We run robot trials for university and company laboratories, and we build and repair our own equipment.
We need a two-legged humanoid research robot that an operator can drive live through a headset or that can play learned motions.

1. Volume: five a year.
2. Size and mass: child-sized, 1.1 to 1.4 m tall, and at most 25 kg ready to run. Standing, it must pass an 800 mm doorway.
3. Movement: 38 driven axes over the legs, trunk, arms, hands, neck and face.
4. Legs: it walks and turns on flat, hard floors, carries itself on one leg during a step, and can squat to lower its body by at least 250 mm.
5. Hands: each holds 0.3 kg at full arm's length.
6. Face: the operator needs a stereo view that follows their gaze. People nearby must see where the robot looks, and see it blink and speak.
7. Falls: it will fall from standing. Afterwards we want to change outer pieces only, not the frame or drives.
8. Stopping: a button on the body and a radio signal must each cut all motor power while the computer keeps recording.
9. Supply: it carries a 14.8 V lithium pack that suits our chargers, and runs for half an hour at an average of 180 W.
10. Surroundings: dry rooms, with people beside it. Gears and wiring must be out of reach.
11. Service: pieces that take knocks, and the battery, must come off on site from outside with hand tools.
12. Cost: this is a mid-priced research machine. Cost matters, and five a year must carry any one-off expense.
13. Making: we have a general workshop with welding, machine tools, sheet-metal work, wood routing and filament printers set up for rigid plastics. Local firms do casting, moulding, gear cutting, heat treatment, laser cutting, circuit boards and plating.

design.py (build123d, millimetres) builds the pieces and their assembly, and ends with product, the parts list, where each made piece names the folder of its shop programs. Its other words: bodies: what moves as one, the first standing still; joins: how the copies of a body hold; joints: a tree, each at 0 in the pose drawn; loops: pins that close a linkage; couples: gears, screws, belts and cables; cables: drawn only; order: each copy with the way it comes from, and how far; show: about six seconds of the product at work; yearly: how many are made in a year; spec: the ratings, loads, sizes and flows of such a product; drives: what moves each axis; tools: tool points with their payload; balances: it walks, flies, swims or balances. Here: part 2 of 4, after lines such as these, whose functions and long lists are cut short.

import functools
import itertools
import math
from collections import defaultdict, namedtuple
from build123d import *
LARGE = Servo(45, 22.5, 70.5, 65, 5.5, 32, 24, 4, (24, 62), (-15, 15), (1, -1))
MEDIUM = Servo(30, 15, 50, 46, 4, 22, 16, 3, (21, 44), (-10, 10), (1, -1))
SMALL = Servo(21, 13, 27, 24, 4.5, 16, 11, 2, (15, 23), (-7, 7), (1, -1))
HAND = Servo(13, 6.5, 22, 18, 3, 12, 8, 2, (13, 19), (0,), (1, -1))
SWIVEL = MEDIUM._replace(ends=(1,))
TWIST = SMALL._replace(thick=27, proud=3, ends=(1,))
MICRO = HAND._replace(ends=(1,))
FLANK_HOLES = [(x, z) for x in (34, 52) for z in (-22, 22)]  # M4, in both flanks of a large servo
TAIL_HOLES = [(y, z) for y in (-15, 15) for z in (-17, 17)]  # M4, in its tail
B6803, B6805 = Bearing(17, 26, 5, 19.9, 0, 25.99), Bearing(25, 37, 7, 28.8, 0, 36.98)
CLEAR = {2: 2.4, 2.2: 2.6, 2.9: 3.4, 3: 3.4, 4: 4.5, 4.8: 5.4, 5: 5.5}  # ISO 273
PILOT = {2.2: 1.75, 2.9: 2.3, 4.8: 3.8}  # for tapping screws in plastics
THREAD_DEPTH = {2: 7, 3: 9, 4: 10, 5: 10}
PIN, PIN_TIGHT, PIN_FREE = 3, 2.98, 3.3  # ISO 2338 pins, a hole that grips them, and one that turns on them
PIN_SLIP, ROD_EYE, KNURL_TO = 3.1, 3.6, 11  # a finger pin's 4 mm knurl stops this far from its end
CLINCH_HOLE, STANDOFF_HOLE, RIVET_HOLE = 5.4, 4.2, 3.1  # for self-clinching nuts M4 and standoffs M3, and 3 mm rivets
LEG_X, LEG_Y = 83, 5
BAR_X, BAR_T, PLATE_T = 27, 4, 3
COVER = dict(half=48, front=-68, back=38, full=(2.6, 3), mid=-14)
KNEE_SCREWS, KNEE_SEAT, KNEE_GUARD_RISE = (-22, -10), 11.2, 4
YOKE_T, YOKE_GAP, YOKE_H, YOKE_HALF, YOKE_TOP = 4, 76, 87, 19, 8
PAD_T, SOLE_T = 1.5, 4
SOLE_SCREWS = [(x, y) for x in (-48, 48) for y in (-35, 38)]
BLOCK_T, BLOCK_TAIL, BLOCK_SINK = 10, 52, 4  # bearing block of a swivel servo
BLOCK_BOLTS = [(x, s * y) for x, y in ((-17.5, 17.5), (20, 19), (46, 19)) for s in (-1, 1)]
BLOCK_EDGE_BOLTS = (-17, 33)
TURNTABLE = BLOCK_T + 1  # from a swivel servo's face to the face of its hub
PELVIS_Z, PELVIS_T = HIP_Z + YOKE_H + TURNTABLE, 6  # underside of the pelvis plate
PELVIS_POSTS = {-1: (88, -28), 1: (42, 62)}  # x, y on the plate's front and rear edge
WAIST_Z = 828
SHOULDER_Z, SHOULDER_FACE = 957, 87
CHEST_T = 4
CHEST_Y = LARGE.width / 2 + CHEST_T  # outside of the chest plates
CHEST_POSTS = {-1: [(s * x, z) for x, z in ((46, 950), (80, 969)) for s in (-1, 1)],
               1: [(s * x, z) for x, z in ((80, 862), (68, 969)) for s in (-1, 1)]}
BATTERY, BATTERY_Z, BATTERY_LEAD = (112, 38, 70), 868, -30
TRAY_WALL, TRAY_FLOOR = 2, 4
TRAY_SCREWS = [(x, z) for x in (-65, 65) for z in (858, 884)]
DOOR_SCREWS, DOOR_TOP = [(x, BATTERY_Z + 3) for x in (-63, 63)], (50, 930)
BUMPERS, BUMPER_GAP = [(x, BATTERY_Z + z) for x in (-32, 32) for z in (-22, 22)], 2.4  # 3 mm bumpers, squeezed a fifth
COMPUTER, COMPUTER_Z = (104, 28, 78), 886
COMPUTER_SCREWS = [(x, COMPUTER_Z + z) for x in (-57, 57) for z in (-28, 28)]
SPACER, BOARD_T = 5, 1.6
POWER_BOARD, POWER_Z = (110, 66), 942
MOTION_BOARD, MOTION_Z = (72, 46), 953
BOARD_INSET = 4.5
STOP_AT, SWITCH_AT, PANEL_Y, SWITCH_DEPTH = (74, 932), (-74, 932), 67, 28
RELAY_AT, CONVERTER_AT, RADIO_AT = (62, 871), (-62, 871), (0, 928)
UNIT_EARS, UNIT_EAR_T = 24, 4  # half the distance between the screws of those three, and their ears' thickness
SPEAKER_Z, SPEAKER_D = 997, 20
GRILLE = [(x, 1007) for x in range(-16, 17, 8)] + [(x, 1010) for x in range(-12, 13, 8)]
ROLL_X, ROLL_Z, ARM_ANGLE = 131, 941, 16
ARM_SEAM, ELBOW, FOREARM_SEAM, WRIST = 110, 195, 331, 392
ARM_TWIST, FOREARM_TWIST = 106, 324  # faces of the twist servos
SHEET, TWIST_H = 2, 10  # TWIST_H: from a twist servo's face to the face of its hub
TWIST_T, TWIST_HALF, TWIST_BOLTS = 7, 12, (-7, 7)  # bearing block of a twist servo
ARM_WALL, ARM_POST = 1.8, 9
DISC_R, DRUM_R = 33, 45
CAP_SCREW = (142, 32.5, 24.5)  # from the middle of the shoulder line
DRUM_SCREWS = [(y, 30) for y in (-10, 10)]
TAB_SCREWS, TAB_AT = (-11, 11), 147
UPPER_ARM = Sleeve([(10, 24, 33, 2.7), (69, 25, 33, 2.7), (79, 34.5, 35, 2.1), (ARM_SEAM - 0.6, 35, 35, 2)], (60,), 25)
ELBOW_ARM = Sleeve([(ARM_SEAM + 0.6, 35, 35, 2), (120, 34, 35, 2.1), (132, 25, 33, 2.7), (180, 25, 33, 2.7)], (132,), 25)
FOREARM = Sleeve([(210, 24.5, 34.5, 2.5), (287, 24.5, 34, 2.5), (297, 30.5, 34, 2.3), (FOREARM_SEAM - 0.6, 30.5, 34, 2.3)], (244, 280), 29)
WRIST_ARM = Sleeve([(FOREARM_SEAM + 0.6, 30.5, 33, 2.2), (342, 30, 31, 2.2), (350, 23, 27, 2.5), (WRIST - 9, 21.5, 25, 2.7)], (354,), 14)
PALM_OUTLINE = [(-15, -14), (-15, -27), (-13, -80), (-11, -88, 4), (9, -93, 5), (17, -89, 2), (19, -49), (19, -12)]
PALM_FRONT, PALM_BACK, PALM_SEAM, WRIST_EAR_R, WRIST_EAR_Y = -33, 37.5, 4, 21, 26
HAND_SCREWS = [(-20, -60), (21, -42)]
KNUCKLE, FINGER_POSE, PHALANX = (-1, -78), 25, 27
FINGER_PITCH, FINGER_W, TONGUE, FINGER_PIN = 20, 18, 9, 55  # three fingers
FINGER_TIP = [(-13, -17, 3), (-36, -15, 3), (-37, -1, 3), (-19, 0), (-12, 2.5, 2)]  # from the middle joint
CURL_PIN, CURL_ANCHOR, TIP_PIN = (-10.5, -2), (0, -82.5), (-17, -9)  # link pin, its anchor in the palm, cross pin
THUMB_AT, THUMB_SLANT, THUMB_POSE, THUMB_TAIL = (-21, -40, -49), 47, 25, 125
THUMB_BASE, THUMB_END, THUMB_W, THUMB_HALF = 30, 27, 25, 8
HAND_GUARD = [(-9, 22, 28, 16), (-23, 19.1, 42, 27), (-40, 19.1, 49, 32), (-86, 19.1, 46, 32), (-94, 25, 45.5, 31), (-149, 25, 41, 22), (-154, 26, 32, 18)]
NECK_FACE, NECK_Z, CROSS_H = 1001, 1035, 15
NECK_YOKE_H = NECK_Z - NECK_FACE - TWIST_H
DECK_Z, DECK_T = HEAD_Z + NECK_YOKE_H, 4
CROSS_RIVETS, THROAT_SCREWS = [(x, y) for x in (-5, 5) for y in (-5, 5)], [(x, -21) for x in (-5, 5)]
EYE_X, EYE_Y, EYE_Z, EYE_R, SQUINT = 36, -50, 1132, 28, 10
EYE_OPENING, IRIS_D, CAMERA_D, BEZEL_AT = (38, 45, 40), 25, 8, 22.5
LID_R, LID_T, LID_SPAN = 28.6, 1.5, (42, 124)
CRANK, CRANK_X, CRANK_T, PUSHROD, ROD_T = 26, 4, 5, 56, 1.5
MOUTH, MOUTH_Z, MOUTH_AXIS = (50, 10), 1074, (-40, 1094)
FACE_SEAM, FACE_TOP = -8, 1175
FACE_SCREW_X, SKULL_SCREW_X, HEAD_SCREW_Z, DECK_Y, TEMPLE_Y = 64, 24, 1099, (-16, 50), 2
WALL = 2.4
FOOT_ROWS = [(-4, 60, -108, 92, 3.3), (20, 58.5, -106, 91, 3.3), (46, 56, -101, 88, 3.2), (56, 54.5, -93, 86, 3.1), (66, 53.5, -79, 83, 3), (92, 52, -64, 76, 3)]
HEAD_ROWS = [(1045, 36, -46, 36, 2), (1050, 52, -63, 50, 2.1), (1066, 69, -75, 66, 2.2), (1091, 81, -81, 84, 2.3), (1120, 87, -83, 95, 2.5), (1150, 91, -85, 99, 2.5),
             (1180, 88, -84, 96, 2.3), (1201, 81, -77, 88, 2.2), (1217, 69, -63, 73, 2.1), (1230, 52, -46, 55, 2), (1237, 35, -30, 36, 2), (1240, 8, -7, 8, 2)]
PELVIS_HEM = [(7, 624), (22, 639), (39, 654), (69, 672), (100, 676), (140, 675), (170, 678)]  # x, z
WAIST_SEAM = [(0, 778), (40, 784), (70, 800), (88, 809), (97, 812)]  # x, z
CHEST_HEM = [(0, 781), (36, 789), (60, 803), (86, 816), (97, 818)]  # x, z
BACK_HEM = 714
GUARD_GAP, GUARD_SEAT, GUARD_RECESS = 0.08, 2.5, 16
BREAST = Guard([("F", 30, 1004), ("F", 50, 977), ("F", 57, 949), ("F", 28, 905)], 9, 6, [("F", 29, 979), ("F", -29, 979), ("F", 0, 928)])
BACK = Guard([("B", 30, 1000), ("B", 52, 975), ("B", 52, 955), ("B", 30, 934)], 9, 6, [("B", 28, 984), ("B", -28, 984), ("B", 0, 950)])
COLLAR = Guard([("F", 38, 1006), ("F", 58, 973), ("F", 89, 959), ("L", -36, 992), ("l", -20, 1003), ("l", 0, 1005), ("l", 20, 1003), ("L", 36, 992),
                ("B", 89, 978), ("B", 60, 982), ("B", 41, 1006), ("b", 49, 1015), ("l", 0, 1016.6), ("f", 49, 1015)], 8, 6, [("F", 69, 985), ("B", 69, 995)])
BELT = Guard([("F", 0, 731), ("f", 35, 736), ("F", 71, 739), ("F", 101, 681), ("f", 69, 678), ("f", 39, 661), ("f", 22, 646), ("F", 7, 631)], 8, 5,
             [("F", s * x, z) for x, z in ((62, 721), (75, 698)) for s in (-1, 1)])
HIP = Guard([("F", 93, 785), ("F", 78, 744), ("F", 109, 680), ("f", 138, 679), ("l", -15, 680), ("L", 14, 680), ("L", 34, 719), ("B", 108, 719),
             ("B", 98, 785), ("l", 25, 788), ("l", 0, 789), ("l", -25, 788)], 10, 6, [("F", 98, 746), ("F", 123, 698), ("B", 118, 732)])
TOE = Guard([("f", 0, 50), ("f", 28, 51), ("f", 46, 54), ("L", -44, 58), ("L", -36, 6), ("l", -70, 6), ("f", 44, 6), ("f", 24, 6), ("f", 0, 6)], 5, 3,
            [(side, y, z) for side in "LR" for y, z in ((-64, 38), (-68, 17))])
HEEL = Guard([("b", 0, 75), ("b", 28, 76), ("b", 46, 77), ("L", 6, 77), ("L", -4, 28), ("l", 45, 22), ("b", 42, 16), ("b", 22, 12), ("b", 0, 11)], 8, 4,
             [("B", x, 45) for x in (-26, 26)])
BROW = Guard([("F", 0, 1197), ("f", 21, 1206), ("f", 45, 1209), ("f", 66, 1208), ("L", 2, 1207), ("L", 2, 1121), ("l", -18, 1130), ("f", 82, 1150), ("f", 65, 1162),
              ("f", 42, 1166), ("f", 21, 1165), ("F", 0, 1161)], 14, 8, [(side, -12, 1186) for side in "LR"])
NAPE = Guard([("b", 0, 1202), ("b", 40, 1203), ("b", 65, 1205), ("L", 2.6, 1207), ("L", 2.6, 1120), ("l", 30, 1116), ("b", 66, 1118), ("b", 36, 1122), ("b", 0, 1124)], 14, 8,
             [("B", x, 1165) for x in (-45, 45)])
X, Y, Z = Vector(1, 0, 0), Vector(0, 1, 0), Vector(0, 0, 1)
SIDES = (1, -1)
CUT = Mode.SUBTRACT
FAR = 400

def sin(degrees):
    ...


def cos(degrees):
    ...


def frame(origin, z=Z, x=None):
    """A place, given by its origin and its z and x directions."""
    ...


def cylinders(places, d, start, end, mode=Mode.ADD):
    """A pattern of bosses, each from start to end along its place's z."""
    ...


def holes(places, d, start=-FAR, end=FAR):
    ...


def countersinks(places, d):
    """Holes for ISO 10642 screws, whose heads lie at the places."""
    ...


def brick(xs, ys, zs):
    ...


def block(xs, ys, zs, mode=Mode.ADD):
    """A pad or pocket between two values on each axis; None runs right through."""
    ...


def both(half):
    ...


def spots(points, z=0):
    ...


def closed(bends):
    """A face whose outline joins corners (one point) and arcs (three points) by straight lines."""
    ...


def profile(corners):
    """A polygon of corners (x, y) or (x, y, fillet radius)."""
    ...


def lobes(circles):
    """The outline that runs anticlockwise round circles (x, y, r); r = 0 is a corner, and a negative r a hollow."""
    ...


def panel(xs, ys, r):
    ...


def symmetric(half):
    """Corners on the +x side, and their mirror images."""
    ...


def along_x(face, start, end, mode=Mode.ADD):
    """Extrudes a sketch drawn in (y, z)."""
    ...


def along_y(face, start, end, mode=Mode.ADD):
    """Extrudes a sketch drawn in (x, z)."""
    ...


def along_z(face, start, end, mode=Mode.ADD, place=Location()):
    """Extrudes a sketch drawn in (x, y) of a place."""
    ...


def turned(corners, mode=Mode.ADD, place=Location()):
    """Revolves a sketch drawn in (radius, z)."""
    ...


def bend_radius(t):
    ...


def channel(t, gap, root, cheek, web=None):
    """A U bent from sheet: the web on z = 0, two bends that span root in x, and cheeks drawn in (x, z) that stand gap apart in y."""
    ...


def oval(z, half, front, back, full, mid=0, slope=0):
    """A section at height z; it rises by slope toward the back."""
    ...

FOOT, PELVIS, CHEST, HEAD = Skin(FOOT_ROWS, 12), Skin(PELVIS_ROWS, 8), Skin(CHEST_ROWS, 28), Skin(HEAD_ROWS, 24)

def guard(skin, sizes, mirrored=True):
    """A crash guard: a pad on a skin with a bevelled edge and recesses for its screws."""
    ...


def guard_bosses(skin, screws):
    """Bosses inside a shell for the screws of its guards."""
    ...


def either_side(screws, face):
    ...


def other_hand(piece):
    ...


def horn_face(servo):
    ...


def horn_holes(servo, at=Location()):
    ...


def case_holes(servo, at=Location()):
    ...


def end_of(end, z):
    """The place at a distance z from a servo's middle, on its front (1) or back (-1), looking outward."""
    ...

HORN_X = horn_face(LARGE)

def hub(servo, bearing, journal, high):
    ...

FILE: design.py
def make_knee_guard():
    def section(z, slope, out):
        return oval(KNEE_GUARD_RISE + z, 51 + 0.75 * out, -71 - out, 41 + out, (2.8, 3), COVER["mid"], slope)

    seats = [frame((s * (HORN_X + PLATE_T), y, 0), X * s) for s in SIDES for y in KNEE_SCREWS]
    with BuildPart() as part:
        loft([section(-35, 0.24, 2), section(-30, 0.24, 6), section(30, -0.24, 6), section(35, -0.24, 2)], ruled=True)
        extrude(section(-80, 0, 0), 160, dir=Z, mode=CUT)
        along_x(profile([(-FAR, -60), (-20, -60), (10, -16, 8), (10, 20, 8), (-20, 64), (-FAR, 64)]), -FAR, FAR, Mode.INTERSECT)
        for s in SIDES:
            along_x(lobes([(y, 0, 6) for y in KNEE_SCREWS]), s * (HORN_X + PLATE_T), s * 53)
            turned([(0, 52.5), (21, 52.5), (14, 58), (0, 58)], place=frame((0, sum(KNEE_SCREWS) / 2, 0), X * s, Y))
        holes(seats, CLEAR[4], 0, FAR)
        holes(seats, 9, KNEE_SEAT, FAR)
    return part.part


def sole_outline():
    """Lines and arcs that follow the foot shell's lower edge."""
    _, half, front, back, _ = FOOT_ROWS[0]
    return profile(symmetric([(27, front + 1, 32), (half - 5, front + 34, 70), (half + 0.5, -5, 400), (half - 5, back - 29, 60), (27, back - 1, 32)]))


def make_sole():
    with BuildPart() as part:
        extrude(sole_outline(), SOLE_T)
        for s in SIDES:
            along_z(panel(sorted((s * 8, s * 36)), (-85, -48), 8), 0, SOLE_T, CUT)
            along_z(panel(sorted((s * 8, s * 34)), (48, 72), 8), 0, SOLE_T, CUT)
        countersinks([frame((x, y, 0), -Z) for x, y in TAIL_HOLES], 4)
        countersinks([frame((x, y, 0), -Z) for x, y in SOLE_SCREWS], 3)
    return part.part


def make_sole_pad():
    with BuildPart() as part:
        extrude(sole_outline(), PAD_T)
        holes(spots(TAIL_HOLES + SOLE_SCREWS), 10)
    return part.part


def make_foot_shell():
    floor = PAD_T + SOLE_T
    with BuildPart() as part:
        add(FOOT.layer(-WALL, 0))
        for x, y in SOLE_SCREWS:
            along_z(lobes([(x, y, 5), (math.copysign(53, x), y, 4)]), 0, floor + 12)
        along_x(profile([(-FAR, floor), (FAR, floor), (FAR, 80), (5, 80, 40), (-80, 63), (-FAR, 63)]), -FAR, FAR, Mode.INTERSECT)
        along_z(oval(0, 50, -81, 60, 3), 55, FAR, CUT)  # squares the edge over the instep
        holes(spots(SOLE_SCREWS, floor), 4, 0, 8)  # for M3 inserts
        guard_bosses(FOOT, TOE.screws + HEEL.screws)
    return part.part


def make_insert():
    with BuildPart() as part:
        turned([(1.5, -6), (2, -6), (2, 0), (1.5, 0)])
    return part.part


def make_toe_guard():
    return guard(FOOT, TOE)


def make_heel_guard():
    return guard(FOOT, HEEL)


# ================================================================ Pelvis and chest (shells and guards keep the robot's coordinates)
HIP_BLOCKS = [frame((s * LEG_X, LEG_Y, 0), Z, Y) for s in SIDES]
WAIST_BLOCK = Rot(0, 0, 90)
NECK_BOLTS = [(x, NECK_FACE + TWIST_T / 2) for x in TWIST_BOLTS]
SHOULDER_BOLTS = [(s * (SHOULDER_FACE + BLOCK_T / 2), SHOULDER_Z - x) for s in SIDES for x in BLOCK_EDGE_BOLTS]
SPINE_BOLTS = [(z, WAIST_Z + x) for x, z in FLANK_HOLES]
SHOULDER_AXIS = frame((0, 0, SHOULDER_Z), X, Y)


def board_holes(size, z=0):
    return [(sx * (size[0] / 2 - BOARD_INSET), z + sz * (size[1] / 2 - BOARD_INSET)) for sx in SIDES for sz in SIDES]


def unit_holes(at):
    return [(at[0], at[1] + s * UNIT_EARS) for s in SIDES]


def make_pelvis_plate():
    w = SWIVEL.width / 2 + 0.4
    window = lobes([(0, 0, w), (SWIVEL.tail - 2.5, 3 - w, 3), (SWIVEL.tail - 2.5, w - 3, 3)])
    with BuildPart() as part:
        extrude(panel(both(LEG_X + 25), (PELVIS_POSTS[-1][1], PELVIS_POSTS[1][1]), 9), PELVIS_T)
        for place in (*HIP_BLOCKS, WAIST_BLOCK):
            along_z(window, 0, PELVIS_T, CUT, place)
            holes([place * p for p in spots(BLOCK_BOLTS)], CLEAR[3])
        for s in SIDES:
            along_z(panel(sorted((s * 30, s * 53)), (-8, 42), 8), 0, PELVIS_T, CUT)
        holes([frame((s * x, y, PELVIS_T / 2), Y * way) for s in SIDES for way, (x, y) in PELVIS_POSTS.items()], 3, -THREAD_DEPTH[3], 0)
    return part.part


def horn_yoke(t, servo, high, half, below):
    """A U on a hub, whose cheeks take both horns of the next servo."""
    rise = t + bend_radius(t)
    with BuildPart() as part:
        channel(t, 2 * horn_face(servo), both(half), lobes([(-half, rise, 0), (half, rise, 0), (0, high, half)]))
        holes(horn_holes(below), CLEAR[below.screw])
        holes(horn_holes(servo, frame((0, 0, high), Y, X)), CLEAR[servo.screw])
    return part.part


def make_waist_yoke():
    return horn_yoke(YOKE_T, LARGE, WAIST_Z - PELVIS_Z - PELVIS_T - TURNTABLE, 20, SWIVEL)


def chest_plate(tapped, windows, access=()):
    """Drawn in (x, z): the two plates join the waist servo, the shoulder blocks and the neck block. A key passes through the access holes."""
    edge = SHOULDER_FACE + BLOCK_T
    with BuildPart() as part:
        extrude(profile(symmetric([(74, 842, 5), (86, 856, 5), (86, 900, 10), (edge, 914, 5), (edge, 979, 3), (18, 979, 4), (TWIST_HALF, NECK_FACE + TWIST_T, 2)])), CHEST_T)
        holes(spots(SPINE_BOLTS), CLEAR[4])
        holes(spots(SHOULDER_BOLTS + NECK_BOLTS), CLEAR[3])
        holes(spots(tapped), 3)
        for xs, zs in windows:
            along_z(panel(xs, zs, 5), 0, CHEST_T, CUT)
        if access:
            holes(spots(access), 4)
    return part.part


def make_front_chest_plate():
    return chest_plate(CHEST_POSTS[-1] + COMPUTER_SCREWS + board_holes(MOTION_BOARD, MOTION_Z) + unit_holes(RELAY_AT) + unit_holes(CONVERTER_AT) + unit_holes(RADIO_AT),
                       [((56, 80), (922, 950)), ((-80, -56), (922, 950))])


def make_rear_chest_plate():
    return chest_plate(CHEST_POSTS[1] + TRAY_SCREWS + board_holes(POWER_BOARD, POWER_Z), [((-36, 36), (912, 968)), ((57, 81), (891, 915)), ((-81, -57), (891, 915))],
                       [unit_holes(at)[1] for at in (RELAY_AT, CONVERTER_AT, RADIO_AT)])


def band(points, to):
    """The area between a smooth line across the robot, given by its left half, and the height to."""
    (x0, z0), (x1, z1) = points[0], points[-1]
    with BuildSketch() as sketch:
        with BuildLine():
            if x0:
                for s in SIDES:
                    Spline([(s * x, z) for x, z in points])
                Line((-x0, z0), (x0, z0))
            else:
                Spline([(-x, z) for x, z in points[:0:-1]] + points, tangents=[(1, 0), (1, 0)])
            Polyline((x1, z1), (FAR, z1), (FAR, to), (-FAR, to), (-FAR, z1), (-x1, z1))
        make_face()
    return sketch.sketch


def shell_posts(skin, way, points, y, floor, pad=18):
    """Hollow posts that reach the frame, each on a pad that spreads a knock into the wall; a screw sits at the bottom of each."""
    roots = [("B" if way > 0 else "F", x, z) for x, z in points]
    if pad:
        cylinders([skin.seat(spot) for spot in roots], pad, -5.5, -1.9)
    add([skin.post(spot, 11, y) for spot in roots])
    seats = [frame((x, y, z), Y * way) for x, z in points]
    holes(seats, 6.6, floor, 150)
    holes(seats, CLEAR[3], 0, floor)


def pelvis_half(way):
    face, (x, y) = "B" if way > 0 else "F", PELVIS_POSTS[way]
    with BuildPart() as part:
        add(PELVIS.layer(-WALL, 0))
        block(None, (way * 0.15, way * FAR), (500, WAIST_SEAM[-1][1] + (way < 0)), Mode.INTERSECT)
        along_y(band(PELVIS_HEM, 500), -FAR, FAR, CUT)
        if way > 0:
            along_x(profile([(8, 500), (8, 660), (37, BACK_HEM, 10), (FAR, BACK_HEM), (FAR, 500)]), -FAR, FAR, CUT)  # room for the roll servos to swing
        else:
            along_y(band(WAIST_SEAM, 900), -FAR, FAR, CUT)
        shell_posts(PELVIS, way, [(s * x, PELVIS_Z + PELVIS_T / 2) for s in SIDES], y, 3)
        guard_bosses(PELVIS, either_side(HIP.screws, face) + (BELT.screws if way < 0 else []))
    return part.part


def make_pelvis_front_shell():
    return pelvis_half(-1)


def make_pelvis_rear_shell():
    return pelvis_half(1)


def chest_half(way):
    add(CHEST.layer(-WALL, 0))
    turned([(30.5, 1013), (36, 1013), (36, 1020), (33, 1023), (33, 1027), (30.5, 1027)], place=Rot(0, 0, -90 * way))  # collar
    block(None, (way * 0.15, -way * FAR), None, CUT)
    holes([frame((0, 0, SHOULDER_Z), X * s, Y * -way) for s in SIDES], 2 * DRUM_R + 2, SHOULDER_FACE, FAR)
    shell_posts(CHEST, way, CHEST_POSTS[way], way * CHEST_Y, 4)


def speaker_place():
    return CHEST.seat(("F", 0, SPEAKER_Z), -6)


def make_chest_front_shell():
    with BuildPart() as part:
        chest_half(-1)
        along_y(band(CHEST_HEM, 700), -FAR, FAR, CUT)
        guard_bosses(CHEST, BREAST.screws + either_side(COLLAR.screws, "F"))
        add([brick((s * (SPEAKER_D / 2 - 2), s * (SPEAKER_D / 2 + 2.5)), both(4), (-3, 4.6)).moved(frame(speaker_place().position, Plane(speaker_place()).z_dir, X)) for s in SIDES])
        holes([speaker_place()], SPEAKER_D + 0.2, -4, 0)
        holes([CHEST.seat(("F", x, z)) for x, z in GRILLE], 2.4, -3.5, 1)
    return part.part


def door_outline(grow):
    """Round the pack, and higher in the middle, over its plug and the main fuses."""
    half, high, middle, top = BATTERY[0] / 2 + 13 + grow, BATTERY[2] / 2 + 3 + grow, DOOR_TOP[0] + grow, DOOR_TOP[1] + grow
    return profile(symmetric([(half, BATTERY_Z - high, 5 + grow), (half, BATTERY_Z + high, 5 + grow), (middle, BATTERY_Z + high, 5 - grow), (middle, top, 5 + grow)]))


def make_chest_rear_shell():
    with BuildPart() as part:
        chest_half(1)
        block(None, None, (700, CHEST_HEM[-1][1]), CUT)
        guard_bosses(CHEST, BACK.screws + either_side(COLLAR.screws, "B"))
        along_y(door_outline(0.4), CHEST_Y + 5, FAR, CUT)
        pads = [frame((x, PANEL_Y, z), Y) for x, z in (STOP_AT, SWITCH_AT)]
        cylinders(pads, 31, -12, 9)
        holes(pads, 26, 0, 30)
        holes(pads, 26, -30, -3)
        holes(pads, 16.2, -4, 1)  # IEC 60947-5-1 panel holes, 16 mm
    return part.part


def make_battery_door():
    seat = CHEST_Y + TRAY_FLOOR + BATTERY[1] - 4
    with BuildPart() as part:
        add(CHEST.layer(-WALL, 0))
        along_y(door_outline(0), 0, FAR, Mode.INTERSECT)
        shell_posts(CHEST, 1, DOOR_SCREWS, seat, 3, pad=0)
        add([CHEST.post(("B", x, z), 11, seat + 4 + BUMPER_GAP) for x, z in BUMPERS])  # these hold the pack in
        add([brick((x - 1.5, x + 1.5), (0, FAR), (BATTERY_Z - 14, BATTERY_Z + 14)) for x in range(-24, 25, 8)], mode=CUT)  # vents
    return part.part


def make_battery_tray():
    """Drawn in (x, z), and open to the back."""
    w, h, deep = BATTERY[0] / 2 + 0.4, BATTERY[2] / 2 + 0.4, TRAY_FLOOR + BATTERY[1] - 4
    with BuildPart() as part:
        along_y(panel(both(w + TRAY_WALL), (BATTERY_Z - h - TRAY_WALL, BATTERY_Z + h + TRAY_WALL), 4), 0, deep)
        along_y(panel(both(w + 14), (BATTERY_Z - 22, BATTERY_Z + 28), 4), 0, TRAY_FLOOR)
        cylinders([frame((x, 0, z), Y) for x, z in DOOR_SCREWS], 11, 0, deep)
        along_y(panel(both(w), (BATTERY_Z - h, BATTERY_Z + h), 1), TRAY_FLOOR, FAR, CUT)
        holes([frame((x, deep, z), Y) for x, z in DOOR_SCREWS], 4, -9, 0)  # for M3 inserts
        holes([frame((x, 0, z), Y) for x, z in TRAY_SCREWS], CLEAR[3])
        holes([frame((x, 0, z), Y) for x, z in SPINE_BOLTS], 10, 0, 2.6)
        block((BATTERY_LEAD - 8, BATTERY_LEAD + 8), (14, FAR), (BATTERY_Z, 1000), CUT)  # the pack's lead
    return part.part


def make_battery():
    with BuildPart() as part:
        Box(*BATTERY)
        fillet(part.edges().filter_by(Axis.Z), 8)
    return part.part


def make_computer():
    """A cased computer with a finned lid and two mounting flanges; z points away from the chest plate."""
    w, high, h = COMPUTER
    with BuildPart() as part:
        extrude(panel(both(w / 2), both(h / 2), 4), high)
        extrude(panel(both(w / 2 + 10), both(h / 2 - 5), 3), 3)
        add([brick((x - 1.5, x + 1.5), None, (high - 5, high)) for x in range(-42, 43, 7)], mode=CUT)
        holes([Pos(x, z - COMPUTER_Z) for x, z in COMPUTER_SCREWS], CLEAR[3])
    return part.part


def make_cased_unit(wide, high):
    """Relay, converter or radio receiver: a case with two mounting ears."""
    with BuildPart() as part:
        extrude(panel(both(wide / 2), both(UNIT_EARS - 6), 2), high)
        extrude(panel(both(5), both(UNIT_EARS + 4), 3), UNIT_EAR_T)
        block(None, both(UNIT_EARS - 6), (0, 1), CUT)
        holes(spots(unit_holes((0, 0))), CLEAR[3])
    return part.part


def make_panel_switch(cap, high):
    """A 16 mm panel switch; the panel's face is z = 0."""
    with BuildPart() as part:
        turned([(0, -SWITCH_DEPTH), (7, -SWITCH_DEPTH), (7, -12), (8, -12), (8, 0), (10, 0), (10, 3), (6, 3), (6, high - 7), (cap / 2, high - 7), (cap / 2, high, 3), (0, high)])
    return part.part


def make_switch_nut():
    with BuildPart() as part:
        with BuildSketch():
            RegularPolygon(9.5, 6, major_radius=False)
            Circle(8, mode=CUT)
        extrude(amount=3)
    return part.part


def make_speaker():
    with BuildPart() as part:
        turned([(0, -5), (6, -5), (6, -3), (SPEAKER_D / 2, -3), (SPEAKER_D / 2, 0), (SPEAKER_D / 2 - 2, 0), (0, -1.5)])
    return part.part


def make_board_spacer():
    with BuildPart() as part:
        turned([(CLEAR[3] / 2, 0), (3, 0), (3, SPACER), (CLEAR[3] / 2, SPACER)])
    return part.part


def bare_board(size):
    with BuildPart() as part:
        with BuildSketch():
            Rectangle(*size)
            with Locations(board_holes(size)):
                Circle(1.6, mode=CUT)
        extrude(amount=BOARD_T)
    return part.part


def make_power_board():
    return bare_board(POWER_BOARD)


def make_motion_board():
    return bare_board(MOTION_BOARD)


def make_pelvis_guard():
    return guard(PELVIS, BELT)


@functools.cache
def make_left_hip_guard():
    return guard(PELVIS, HIP, mirrored=False)


def make_right_hip_guard():
    return other_hand(make_left_hip_guard())


def make_breast_guard():
    return guard(CHEST, BREAST)


def make_back_guard():
    return guard(CHEST, BACK)


@functools.cache
def make_left_collar_guard():
    with BuildPart() as part:
        add(guard(CHEST, COLLAR, mirrored=False))
        peak = Plane.XZ * profile([(107, DRUM_R), (116, DRUM_R), (119, DRUM_R + 6), (115, DRUM_R + 10), (107, DRUM_R + 12)])
        revolve(Pos(0, 0, SHOULDER_Z) * Rot(-45, 0, 0) * peak, Axis((0, 0, SHOULDER_Z), X), 90)  # a peak over the shoulder drum
        holes([SHOULDER_AXIS], 2 * DRUM_R + 2)
    return part.part


def make_right_collar_guard():
    return other_hand(make_left_collar_guard())


# ================================================================ Arms
# An arm has its origin on the shoulder's roll axis, z up the arm, x outward. The shoulder's own pieces lie about its pitch axis, x.
ARM_AT = Pos(ROLL_X, 0, ROLL_Z) * Rot(0, -ARM_ANGLE, 0)
YOKE_FACE = SHOULDER_FACE + TURNTABLE
ROLL_AXIS = frame((ROLL_X, 0, ROLL_Z - SHOULDER_Z), Y, X)
CHEEK_Y = horn_face(MEDIUM) + SHEET
ELBOW_AXIS = frame((0, 0, -ELBOW), Y, X)


def make_shoulder_yoke():
    """On the pitch hub: z points outward, x up. Its cheeks take the roll servo's horns, and its tongue the shoulder cover."""
    rise, flat, roll = 2 * SHEET, horn_face(MEDIUM) - SHEET, (ROLL_Z - SHOULDER_Z, ROLL_X - YOKE_FACE)
    web = profile([(-15, -flat), (18, -flat), (18, -16, 2), (36, -16, 5), (36, 16, 5), (18, 16, 2), (18, flat), (-15, flat)])
    with BuildPart() as part:
        channel(SHEET, 2 * horn_face(MEDIUM), (-15, 18), lobes([(-15, rise, 0), (18, rise, 0), (18, rise + 8, 0), (*roll, 13), (-15, rise + 8, 0)]), web)
        holes(horn_holes(SWIVEL), CLEAR[3])
        holes(horn_holes(MEDIUM, frame((roll[0], 0, roll[1]), Y, X)), CLEAR[3])
        holes([Pos(z, y) for y, z in DRUM_SCREWS], STANDOFF_HOLE)
    return part.part


def dome(out, start):
    """The shoulder's drum and dome, grown by out."""
    with BuildSketch() as sketch:
        with BuildLine():
            Polyline((174 + out, 0), (start, 0), (start, DRUM_R + out))
            Spline((start, DRUM_R + out), (127, DRUM_R - 0.5 + out), (155 + 0.5 * out, 34 + 0.85 * out), (174 + out, 17 + 0.5 * out), tangents=[(1, 0), (0.65, -0.75)])
            Line((174 + out, 17 + 0.5 * out), (174 + out, 0))
        make_face()
    return Solid.revolve(Rot(-90, 0, 0) * sketch.face(), 360, Axis.X)


def arm_room():
    """What the upper arm sweeps as it is raised from 0 to 100 degrees."""
    _, half, deep, full = UPPER_ARM.rows[1]
    arm = Solid.extrude(oval(-6, half + 1, -deep - 1, deep + 1, full), -Z * 90)
    pivot = Pos(ROLL_X, 0, ROLL_Z - SHOULDER_Z)
    fan = profile([(0, 0), (0.5, -90), (90, -90), (90, 15)])
    return [arm.moved(pivot), arm.moved(pivot * Rot(0, -100, 0)), Solid.extrude(pivot * (Plane.XZ.offset(deep + 1.2) * fan), Y * (2 * deep + 2.4))]


def make_shoulder_cover():
    with BuildPart() as part:
        add(dome(0, YOKE_FACE + 3))
        add(dome(-WALL, YOKE_FACE), mode=CUT)
        along_y(profile([(106, -56), (141, 2), (190, 20), (190, -56)]), -FAR, FAR, CUT)
        for room in arm_room():
            add(room, mode=CUT)
        block((0, ROLL_X), both(CHEEK_Y + 2.5), (-FAR, -10), CUT)
        for s in SIDES:  # ears over the roll horns
            turned([(0, s * 34.5), (20, s * 34.5), (20, s * 36), (17, s * 38), (0, s * 38)], place=ROLL_AXIS * Pos(3, 0))
        seats = [frame((YOKE_FACE + SHEET, y, z), X) for y, z in DRUM_SCREWS]
        add([Solid.make_cylinder(5, 80).moved(p) & dome(-WALL / 2, YOKE_FACE) for p in seats])
        holes(seats, STANDOFF_HOLE + 0.4, 0, 4)
        holes(seats, 6.4, 4, 80)
        cylinders(cap_seats(), 11, -11, -1.5)
        holes(cap_seats(), PILOT[4.8], -13, 1)
        chamfer(part.edges().sort_by(lambda edge: (edge @ 0.5).X)[-1], 1)
    return part.part


def cap_seats(out=0):
    """Where the shoulder cap's screws enter the dome."""
    x, y, z = CAP_SCREW
    return [frame((x, s * y, z), Vector(0.35, s * 0.75, 0.56)) * Pos(0, 0, out) for s in SIDES]


def make_shoulder_guard():
    with BuildPart() as part:
        add(dome(7, YOKE_FACE))
        add(dome(GUARD_GAP, YOKE_FACE + 3), mode=CUT)
        along_y(profile([(127, 14), (141, 2.5), (190, 20), (190, 60), (131, 60), (127, 48)]), -FAR, FAR, Mode.INTERSECT)
        add(arm_room()[1], mode=CUT)
        holes(cap_seats(), CLEAR[4.8], -3, 12)
        holes(cap_seats(), GUARD_RECESS - 2, GUARD_SEAT, 12)
    return part.part


def arm_plate(outline, face, sleeve):
    """A side plate in (x, z) of the arm, from a joint down to the block on a twist servo's face."""
    end = 2 - face - TWIST_T
    extrude(lobes([(2 - TWIST_HALF, end, 2), (TWIST_HALF - 2, end, 2), *outline]), SHEET)
    holes([Pos(x, -face - TWIST_T / 2) for x in TWIST_BOLTS], CLEAR[3])
    holes([Pos(0, -s) for s in sleeve.posts], ARM_POST + 0.3)


def make_upper_arm_plate():
    with BuildPart() as part:
        arm_plate([(x, -MEDIUM.rows[0], 4.5) for x in MEDIUM.across[::-1]], ARM_TWIST, UPPER_ARM)
        holes(case_holes(MEDIUM, Rot(0, 0, -90)), CLEAR[3])
    return part.part


def make_forearm_plate():
    with BuildPart() as part:
        arm_plate([(0, -ELBOW, TWIST_HALF)], FOREARM_TWIST, FOREARM)
        holes(horn_holes(MEDIUM, Pos(0, -ELBOW)), CLEAR[3])
        holes([Pos(0, -ELBOW)], CLEAR[4])
    return part.part


def case_bracket(servo, hub_at, axis_at, sleeve):
    """A U of flat bar on a twist hub, whose legs hold the case of the next servo."""
    half, high = servo.across[1] + 4, axis_at - hub_at
    top = high - servo.rows[0] + 4.5
    with BuildPart() as part:
        channel(SHEET, servo.thick, both(half), profile([(-half, 2 * SHEET), (half, 2 * SHEET), (half, top), (-half, top)]))
        holes(horn_holes(TWIST), CLEAR[2])
        holes(case_holes(servo, frame((0, 0, high), Y, -Z)), CLEAR[servo.screw])
        holes([frame((0, 0, s - hub_at), Y) for s in sleeve.posts], ARM_POST + 0.3)
    return part.part


def make_elbow_bracket():
    return case_bracket(MEDIUM, ARM_TWIST + TWIST_H, ELBOW, ELBOW_ARM)


def make_wrist_bracket():
    return case_bracket(SMALL, FOREARM_TWIST + TWIST_H, WRIST, WRIST_ARM)


def twist_block(span):
    """Carries a 6803 bearing on the face of a twist servo, between two plates that stand span apart."""
    seat, floor = B6803.seat / 2, TWIST_T - B6803.width
    side = [(-16.5, -8, 4), (-TWIST_HALF, -span / 2, 1), (TWIST_HALF, -span / 2, 1), (TWIST.tail - 0.5, -9, 3)]
    with BuildPart() as part:
        extrude(profile(side + [(x, -y, r) for x, y, r in side[::-1]]), TWIST_T)
        turned([(0, 0), (11.5, 0), (11.5, floor), (seat, floor), (seat, TWIST_T - 0.4), (seat + 0.4, TWIST_T), (0, TWIST_T)], CUT)
        holes(case_holes(TWIST), CLEAR[2])
        holes([frame((x, s * span / 2, TWIST_T / 2), Y * s) for x in TWIST_BOLTS for s in SIDES], 3, -7, 0)
    return part.part


def make_upper_arm_block():
    return twist_block(MEDIUM.thick)


def make_forearm_block():
    return twist_block(2 * horn_face(MEDIUM))


def make_twist_hub():
    return hub(TWIST, B6803, TWIST_T - TWIST.proud, TWIST_H - TWIST.proud)


def sleeve_body(sleeve, way, out=0):
    """The outside of an arm section grown by out; the room inside it (out < 0) runs past both ends, and keeps its wall at the steps."""
    rows, sections = sleeve.rows, []
    for k, (s, half, deep, full) in enumerate(rows):
        if out < 0:
            s += {0: -1, len(rows) - 1: 1}.get(k, math.copysign(0.8, rows[-1][1] - rows[0][1]))
        sections.append(oval(-s, half + out, -deep - out, deep + out, full).outer_wire().rotate(Axis.Z, 90 + 90 * way))
    return Solid.make_loft(sections, ruled=True)


def half_sleeve(sleeve, way):
    """Half an arm shell. The front half's posts pass through the bracket, and screws from behind draw the halves onto its cheeks."""
    add(sleeve_body(sleeve, way))
    add(sleeve_body(sleeve, way, -ARM_WALL), mode=CUT)
    block(None, (way * 0.1, -way * FAR), None, CUT)
    w, end = ARM_POST / 2 + 2, sleeve.cheek - SHEET - 1
    root = profile(symmetric([(w, way * sleeve.cheek), (w + 6, way * (sleeve.cheek + 20))]))
    for s in sleeve.posts:
        add(Solid.extrude(Pos(0, 0, -s - w) * root, Z * 2 * w) & sleeve_body(sleeve, way, -ARM_WALL / 2))
        cylinders([frame((0, 0, -s), Y)], ARM_POST, way * sleeve.cheek, end)
        seat = [frame((0, end, -s), Y)]
        if way > 0:
            holes(seat, CLEAR[2.9], 0, 30)
            holes(seat, 6, 4, 30)
        else:
            holes(seat, PILOT[2.9], -11, 0)


def upper_arm_shell(way):
    with BuildPart() as part:
        half_sleeve(UPPER_ARM, way)
        holes([frame((0, 0, 0), Y)], 38)
    return part.part


def room_for_disc(way, r):
    """The elbow guard slides on from the side."""
    holes([ELBOW_AXIS], 2 * r)
    block(None, (way * (CHEEK_Y + 2.2), way * FAR), (-ELBOW - DISC_R - 0.2, -ELBOW + DISC_R + 0.2), CUT)


def crook(side, up):
    """Cuts a shell back so that the elbow can fold, and squares the edge."""
    along_y(profile([(0, up - ELBOW), (side * 40, up * 70 - ELBOW), (side * 40, -ELBOW)]), -FAR, FAR, CUT)
    along_x(profile(symmetric([(28, -ELBOW), (28, up * 29 - ELBOW), (15, up * 42 - ELBOW, 10)])), 0, side * FAR, CUT)


def elbow_shell(way):
    with BuildPart() as part:
        half_sleeve(ELBOW_ARM, way)
        room_for_disc(way, DISC_R + 1)
        crook(-1, 1)
        block(None, None, (-FAR, 26 - ELBOW), CUT)
        seat = [frame((0, way * TAB_SCREWS[1], -TAB_AT), X)]
        cylinders(seat, 8, MEDIUM.width / 2 + 0.5, 23.5)
        holes(seat, PILOT[2.9], 0, FAR)
    return part.part


def forearm_shell(way):
    with BuildPart() as part:
        half_sleeve(FOREARM, way)
        room_for_disc(way, DISC_R + 0.5)
        for s in SIDES:
            crook(s, -1)
    return part.part


def wrist_shell(way):
    axis = frame((0, 0, -WRIST), Y * way)
    with BuildPart() as part:
        half_sleeve(WRIST_ARM, way)
        holes([axis], 2 * WRIST_EAR_R + 1.5, horn_face(SMALL) + 0.5, FAR)
    return part.part


def make_upper_arm_front_shell():
    return upper_arm_shell(-1)


def make_upper_arm_rear_shell():
    return upper_arm_shell(1)


@functools.cache
def make_left_elbow_front_shell():
    return elbow_shell(-1)


@functools.cache
def make_left_elbow_rear_shell():
    return elbow_shell(1)


def make_right_elbow_front_shell():
    return other_hand(make_left_elbow_front_shell())


def make_right_elbow_rear_shell():
    return other_hand(make_left_elbow_rear_shell())


def make_forearm_front_shell():
    return forearm_shell(-1)


def make_forearm_rear_shell():
    return forearm_shell(1)


def make_wrist_front_shell():
    return wrist_shell(-1)


def make_wrist_rear_shell():
    return wrist_shell(1)


def wrap(row, outline):
    """A guard's tab, wrapped round the outer side of an arm section."""
    _, half, deep, full = row
    extrude(oval(0, half + 6, -deep - 5, deep + 5, full), FAR, dir=-Z)
    extrude(oval(0, half + GUARD_GAP, -deep - GUARD_GAP, deep + GUARD_GAP, full), FAR, dir=-Z, mode=CUT)
    along_y(profile(outline), -FAR, FAR, Mode.INTERSECT)


def make_elbow_tab():
    with BuildPart() as part:
        wrap(ELBOW_ARM.rows[-1], [(0.5, -133), (27, -135), (34, -142), (34, -173), (0.5, -173)])
        holes([ELBOW_AXIS], 2 * DISC_R + 2)
        seats = [frame((0, y, -TAB_AT), X) for y in TAB_SCREWS]
        holes(seats, CLEAR[2.9])
        holes(seats, 7, 27, FAR)
    return part.part


def make_elbow_guard():
    """A disc on each end of the elbow axis, a band round the point of the elbow, and a tab down the forearm."""
    inner, face = CHEEK_Y + 2.5, 42
    with BuildPart() as part:
        wrap(FOREARM.rows[0], [(0.5, -ELBOW - 8), (34, -ELBOW - 2), (34, -250), (24, -259), (0.5, -261)])
        for s in SIDES:
            turned([(0, s * inner), (DISC_R, s * inner), (DISC_R, s * (face - 6)), (DISC_R - 10, s * face), (0, s * face)], place=ELBOW_AXIS * Rot(0, 0, 180))
            block(both(11), (s * CHEEK_Y, s * inner), (-ELBOW - 2.5, -ELBOW + 2.5))
        rim = [[Vector(r * sin(a), r * cos(a) - ELBOW) for a in angles] for r, angles in ((DISC_R - 0.5, (48, 80, 112)), (DISC_R - 5, (112, 80, 48)))]
        along_y(closed(rim), -inner, inner)
        holes([ELBOW_AXIS], CLEAR[4] + 1)
        holes([ELBOW_AXIS * end_of(s, CHEEK_Y + 8) for s in SIDES], GUARD_RECESS, 0, 20)
    return part.part


# ================================================================ Hands
KNUCKLE_AT = Pos(KNUCKLE[0], 0, KNUCKLE[1]) * Rot(0, FINGER_POSE, 0)
MIDDLE_JOINT = (KNUCKLE_AT * Pos(0, 0, -PHALANX)).position
CURL_FROM, CURL_TO = Vector(CURL_ANCHOR[0], 0, CURL_ANCHOR[1]), MIDDLE_JOINT + Vector(CURL_PIN[0], 0, CURL_PIN[1])
FINGER_EDGE = FINGER_PITCH + FINGER_W / 2
FINGER_SERVO = frame((KNUCKLE[0], 0, KNUCKLE[1]), Y, Z)
THUMB_AXIS = frame(THUMB_AT, Vector(-cos(THUMB_SLANT), 0, sin(THUMB_SLANT)), Vector(-sin(THUMB_SLANT), 0, -cos(THUMB_SLANT)))  # its y points forward
THUMB_SERVO = THUMB_AXIS * Rot(0, 0, -THUMB_TAIL)
THUMB_PLATES = [frame((THUMB_BASE + 1 - THUMB_W / 2, THUMB_HALF, 0), Y, X), Pos(THUMB_BASE + 2, THUMB_HALF) * Rot(0, 0, -THUMB_POSE) * frame((THUMB_END / 2, 0, 0), Y, X)]
THUMB_SCREWS = [(3, y) for y in (-5, 5)]


@functools.cache
def hand_body():
    """Palm and back of the hand as one, before they are parted."""
    with BuildPart() as part:
        along_y(profile(PALM_OUTLINE), -FAR, FAR)
        side = [(-WRIST_EAR_Y, 0), (-WRIST_EAR_Y, -28), (-48, -47), (-48, -54), (PALM_FRONT, -70), (PALM_FRONT, -100), (PALM_BACK, -100), (PALM_BACK, -45), (WRIST_EAR_Y, -28), (WRIST_EAR_Y, 0)]
        along_x(profile(side), -FAR, FAR, Mode.INTERSECT)
        along_z(profile([(-1, 10), (-5, 10), (-22, -13), (-22, -30), (-10, -30), (-1, -18)]), -15, 15, place=THUMB_AXIS)  # ball of the thumb
        holes([frame((0, 0, 0), Y)], 32)
        ear = horn_face(SMALL)
        for s in SIDES:
            turned([(0, ear), (8, ear), (8, ear + 1), (WRIST_EAR_R, ear + 1), (WRIST_EAR_R, WRIST_EAR_Y - 3), (WRIST_EAR_R - 3, WRIST_EAR_Y), (0, WRIST_EAR_Y)], place=frame((0, 0, 0), Y * s, Z))
        block(both(11), (2 - ear, -1 - ear), (-18, 0))  # the front horn lies in a saddle, and the rear one is screwed on
        holes([frame((0, 0, 0), -Y)], SMALL.horn + 0.2, 0, ear)
        seats = horn_holes(SMALL, frame((0, ear, 0), Y, Z))
        holes(seats, CLEAR[2], 0, 20)
        holes(seats, 4.4, 7, 20)
        sweep = [(60, 60, 0), (-1, 60, 0), (-1, 14, 0), (0, 0, THUMB_HALF + 0.5), (-1, -14, 0), (-1, -60, 0), (60, -60, 0)]
        for zs in ((-17.5, -11.5), (11.5, 17.5)):
            along_z(lobes(sweep), *zs, CUT, THUMB_AXIS)
        along_z(profile([(-1, -60), (60, -60), (60, 60), (-1, 60)]), -12, 12, CUT, THUMB_AXIS)
        along_z(lobes([(0, 0, HAND.width / 2 + 0.2), (-12, 0, HAND.width / 2 + 0.2)]), -12, 12, CUT, THUMB_SERVO)
        x, z = KNUCKLE
        along_y(lobes([(x, z, 10), (-40, z + 8, 0), (-40, -110, 0), (x + 11, -110, 0)]), -FINGER_EDGE - 0.5, FINGER_EDGE + 2.5, CUT)
        block((-10, 15), (-13, 13), (-57, -12), CUT)  # room for the leads
        block((-10, 1), (-22, 0), (-44, -30), CUT)
        for servo in (FINGER_SERVO, THUMB_SERVO):
            add(brick((-12, HAND.tail + 0.3), both(HAND.width / 2 + 0.2), (-HAND.thick / 2 - 0.3, HAND.thick / 2)).moved(servo), mode=CUT)
            seats = case_holes(HAND, servo * end_of(1, HAND.thick / 2))
            holes(seats, CLEAR[2], 0, 40)
            holes(seats, 4.4, 3, 40)
    return part.part


@functools.cache
def make_left_palm():
    with BuildPart() as part:
        add(hand_body())
        block((PALM_SEAM, FAR), None, (-FAR, -WRIST_EAR_R - 3), CUT)
        block((-28, FAR), None, (-91, FAR), Mode.INTERSECT)  # blunts the corners at the thumb and the knuckles
        holes([frame((PALM_SEAM, y, z), X) for y, z in HAND_SCREWS], PILOT[4.8], -12, 0)
        holes([frame(CURL_FROM, Y)], PIN_TIGHT, FINGER_EDGE, FAR)
    return part.part


@functools.cache
def make_left_hand_back():
    with BuildPart() as part:
        add(hand_body())
        block((PALM_SEAM, FAR), None, (-FAR, -WRIST_EAR_R - 3.3), Mode.INTERSECT)
        holes([frame((PALM_SEAM, y, z), X) for y, z in HAND_SCREWS], CLEAR[4.8])
    return part.part


@functools.cache
def make_left_hand_guard():
    """A long skid that takes the push on the floor when the robot gets up."""
    def section(z, x0, x1, half):
        c = min(0.45 * (x1 - x0), 9)
        return Pos(0, 0, z) * profile([(x0, -half), (x1 - c, -half), (x1, c - half), (x1, half - c), (x1 - c, half), (x0, half)])

    with BuildPart() as part:
        loft([section(*row) for row in HAND_GUARD], ruled=True)
        along_x(panel(both(11), (-80, -32), 5), 0, 40, CUT)
        seats = [frame((PALM_SEAM, y, z), X) for y, z in HAND_SCREWS]
        holes(seats, CLEAR[4.8])
        holes(seats, 11, 22, FAR)
    return part.part


def make_right_palm():
    return other_hand(make_left_palm())


def make_right_hand_back():
    return other_hand(make_left_hand_back())


def make_right_hand_guard():
    return other_hand(make_left_hand_guard())


def make_finger_base():
    """The first segments of three fingers, bridged; the outer two sit on the servo's horns."""
    centres, joint = (-FINGER_PITCH, 0, FINGER_PITCH), frame((0, 0, -PHALANX), Y)
    with BuildPart() as part:
        for y in centres:
            along_y(lobes([(0, 0, 9), (0, -PHALANX, 8)]), y - FINGER_W / 2, y + FINGER_W / 2)
        block((-6, 6), both(FINGER_PITCH), (-15, -8))
        along_y(lobes([(0, 0, HAND.nose + 1), (12, -3, 0), (12, 12, 0), (-12, 12, 0), (-12, -7, 0)]), *both(horn_face(HAND)), CUT)
        for y in centres:
            block(None, (y - TONGUE / 2 - 0.3, y + TONGUE / 2 + 0.3), (-FAR, 10 - PHALANX), CUT)
        holes([joint], PIN_FREE)
        for s in SIDES:
            seats = horn_holes(HAND, frame((0, s * horn_face(HAND), 0), Y * s, Z))
            holes(seats, CLEAR[2], 0, 30)
            holes(seats, 4.4, 7, 30)
    return part.part

def make_finger_tip():
    with BuildPart() as part:
        along_y(profile([(4, -8), *FINGER_TIP, (-3, 5)]), *both(FINGER_W / 2))
        for s in SIDES:
            along_y(lobes([(0, 0, 8.5), (20, -8, 0), (20, 20, 0), (-15, 20, 0)]), s * TONGUE / 2, s * FINGER_W, CUT)
            block((-1, FAR), (s * TONGUE / 2, s * FINGER_W), None, CUT)
        cylinders([frame((0, 0, 0), Y)], 16, *both(TONGUE / 2))
        holes([frame((x, 0, z), Y) for x, z in ((0, 0), CURL_PIN, TIP_PIN)], PIN_TIGHT)
    return part.part


def flat_link(length, bore):
    with BuildPart() as part:
        extrude(lobes([(0, 0, 3.6), (length, 0, 3.6)]), ROD_T)
        holes(spots([(0, 0), (length, 0)]), bore)
    return part.part


def knurled_pin(length):
    """A straight knurl near its upper end bites into the last fingertip; it is drawn plain"""
    r = PIN / 2
    with BuildPart() as part:
        turned([(0, 0), (r - 0.3, 0), (r, 0.3), (r, length - 0.3), (r - 0.3, length), (0, length)])
    return part.part


def make_finger_pin():
    return knurled_pin(FINGER_PIN)


def make_curl_pin():
    return knurled_pin(FINGER_PIN + 5)


def make_finger_link():
    return flat_link((CURL_TO - CURL_FROM).length, PIN_SLIP)


def make_thumb():
    """Two segments at a fixed angle, forked over the servo; x along the first, z along the axis."""
    bend = Pos(THUMB_BASE + 2, THUMB_HALF) * Rot(0, 0, -THUMB_POSE)
    tip, pad = ((bend * Pos(THUMB_END, y)).position for y in (0, -13))
    with BuildPart() as part:
        along_z(profile([(11, -THUMB_HALF), (THUMB_BASE - 2, -THUMB_HALF), (pad.X, pad.Y, 4), (tip.X, tip.Y, 2), (THUMB_BASE + 2, THUMB_HALF), (11, THUMB_HALF)]), *both(THUMB_W / 2))
        for s in SIDES:
            along_z(lobes([(0, 0, THUMB_HALF), (20, -THUMB_HALF, 0), (20, THUMB_HALF, 0)]), s * horn_face(HAND), s * (horn_face(HAND) + 3))
        holes(horn_holes(HAND), CLEAR[2])
        holes([plate * p for plate in THUMB_PLATES for p in spots(THUMB_SCREWS)], PILOT[2.2], -7, 0)
    return part.part


def make_thumb_plate():
    with BuildPart() as part:
        extrude(panel(both(THUMB_W / 2), both(THUMB_W / 2), 1.5), 3)
        holes(spots(THUMB_SCREWS), CLEAR[2.2])
        holes(spots(THUMB_SCREWS), 4.6, 1.5, FAR)
    return part.part


# ================================================================ Neck and head (shells and frame keep the robot's coordinates)
EYE_AXIS = Pos(0, EYE_Y, EYE_Z)
CRANK_FACE = CRANK_X + CRANK_T
CRANK_SERVOS = {s: frame((s * (CRANK_FACE + horn_face(MICRO)), EYE_Y + PUSHROD, EYE_Z), X * -s, Y) for s in SIDES}  # 1: lids, -1: tilt
MOUTH_SERVO = frame((2 + horn_face(MICRO), *MOUTH_AXIS), -X, -Z)
TEMPLES = [frame((s * (FACE_SCREW_X + 6), TEMPLE_Y, DECK_Z - 2), X * s, Y) for s in SIDES]  # where the skull's side screws enter the frame
PAN_Z = -2  # the middle of a pan servo, from the eye's centre


def eye_centre(side):
    return Pos(side * EYE_X, EYE_Y, EYE_Z) * Rot(0, 0, -side * SQUINT)


def lever(angle, r=CRANK):
    """(y, z) at an angle up from straight ahead."""
    return -r * cos(angle), r * sin(angle)


def make_neck_block():
    return twist_block(LARGE.width)


def make_neck_yoke():
    return horn_yoke(SHEET, SMALL, NECK_YOKE_H, 9, TWIST)


def make_neck_cross():
    """Two of these, web to web, cross the pitch and the roll servo."""
    root, flat = (SMALL.rows[0] - 4, SMALL.tail), SMALL.thick / 2 - SHEET
    cheek = profile([(root[0], 2 * SHEET), (root[1], 2 * SHEET), (root[1], CROSS_H + 10.5, 3), (root[0], CROSS_H + 10.5, 3)])
    with BuildPart() as part:
        channel(SHEET, SMALL.thick, root, cheek, profile([(-26, -flat, 3), (root[1], -flat), (root[1], flat), (-26, flat, 3)]))
        holes(case_holes(SMALL, frame((0, 0, CROSS_H), Y, X)), CLEAR[2])
        holes(spots(CROSS_RIVETS), RIVET_HOLE)
        holes([Pos(y, x) for x, y in THROAT_SCREWS], CLEAR[3])
    return part.part


def make_neck_cover():
    """A half bowl under the chin, with a tongue round the pitch servo's nose; the origin is on the pitch axis."""
    rows, ledge = [(-5, 30, 17), (0, 36, 21), (8, 43, 28), (20, 45, 31)], CROSS_H - SHEET
    with BuildPart() as part:
        loft([oval(z, a, -b, b, 2.2) for z, a, b in rows])
        loft([oval(z + {-5: -0.2, 20: 1}.get(z, 0), a - WALL, WALL - b, b - WALL, 2.2) for z, a, b in rows], mode=CUT)
        block(both(10), (-27.5, -16), (ledge - 8, ledge))
        along_x(profile([(4, -FAR), (4, FAR), (FAR, FAR), (FAR, -FAR)]), -FAR, FAR, CUT)
        for s in SIDES:
            block((s * 15.5, s * 23), None, (-FAR, 11), CUT)
        holes(spots(THROAT_SCREWS, ledge), PILOT[2.9], -8, 1)
    return part.part


@functools.cache
def head_shell():
    top = HEAD_ROWS[-1][0]
    with BuildPart() as part:
        add(HEAD.layer(-WALL, 0))
        turned([(0, top - WALL), (11, top - WALL), (11, top - 1), (8.5, top + 0.2), (0, top + 0.3)])  # crown
        extrude(oval(1030, 49, -42, 52, 2.3), 36, dir=Z, mode=CUT)  # opening for the neck
    return part.part


def mouth_outline(grow):
    return panel(both(MOUTH[0] / 2 + grow), (MOUTH_Z - MOUTH[1] / 2 - grow, MOUTH_Z + MOUTH[1] / 2 + grow), 1.5)


def make_face_mask():
    nose = [(1091, 5, -81.5), (1095, 11, -90), (1100, 12, -95), (1108, 8.5, -92), (1120, 6, -87), (1134, 4, -83)]  # z, half width, front y
    with BuildPart() as part:
        add(head_shell())
        block(None, (-FAR, FACE_SEAM - 0.15), (1000, FACE_TOP - 0.15), Mode.INTERSECT)
        loft([oval(z, half, front, -78, (1.8, 2), -80) for z, half, front in nose])
        for s in SIDES:
            with BuildSketch(Plane.XZ) as opening:
                with Locations((s * EYE_OPENING[0], EYE_Z)):
                    Ellipse(EYE_OPENING[1] / 2, EYE_OPENING[2] / 2)
            extrude(amount=FAR, mode=CUT)
        add([Solid.make_sphere(LID_R + LID_T + 0.5).moved(frame((s * EYE_X, EYE_Y, EYE_Z), Z, Y)) for s in SIDES], mode=CUT)
        along_y(mouth_outline(0), -FAR, 0, CUT)
        add([HEAD.post(("F", s * FACE_SCREW_X, HEAD_SCREW_Z), 8, DECK_Y[0]) for s in SIDES])
        holes([frame((s * FACE_SCREW_X, DECK_Y[0], HEAD_SCREW_Z), Y) for s in SIDES], PILOT[2.9], -11, 0)
    return part.part


def make_skull():
    with BuildPart() as part:
        add(head_shell())
        block(None, (-FAR, FACE_SEAM + 0.15), (1000, FACE_TOP + 0.15), CUT)
        shell_posts(HEAD, 1, [(s * SKULL_SCREW_X, HEAD_SCREW_Z) for s in SIDES], DECK_Y[1], 4)
        add([Solid.make_cylinder(5.5, 20).moved(p).split(Plane(HEAD.seat((side, TEMPLE_Y, p.position.Z), -0.6 * WALL)), Keep.BOTTOM) for side, p in zip("LR", TEMPLES)])
        holes(TEMPLES, CLEAR[2.9], 0, 4)
        holes(TEMPLES, 6.6, 4, 20)
        guard_bosses(HEAD, BROW.screws + NAPE.screws)
    return part.part


def make_brow_guard():
    return guard(HEAD, BROW)


def make_nape_guard():
    return guard(HEAD, NAPE)
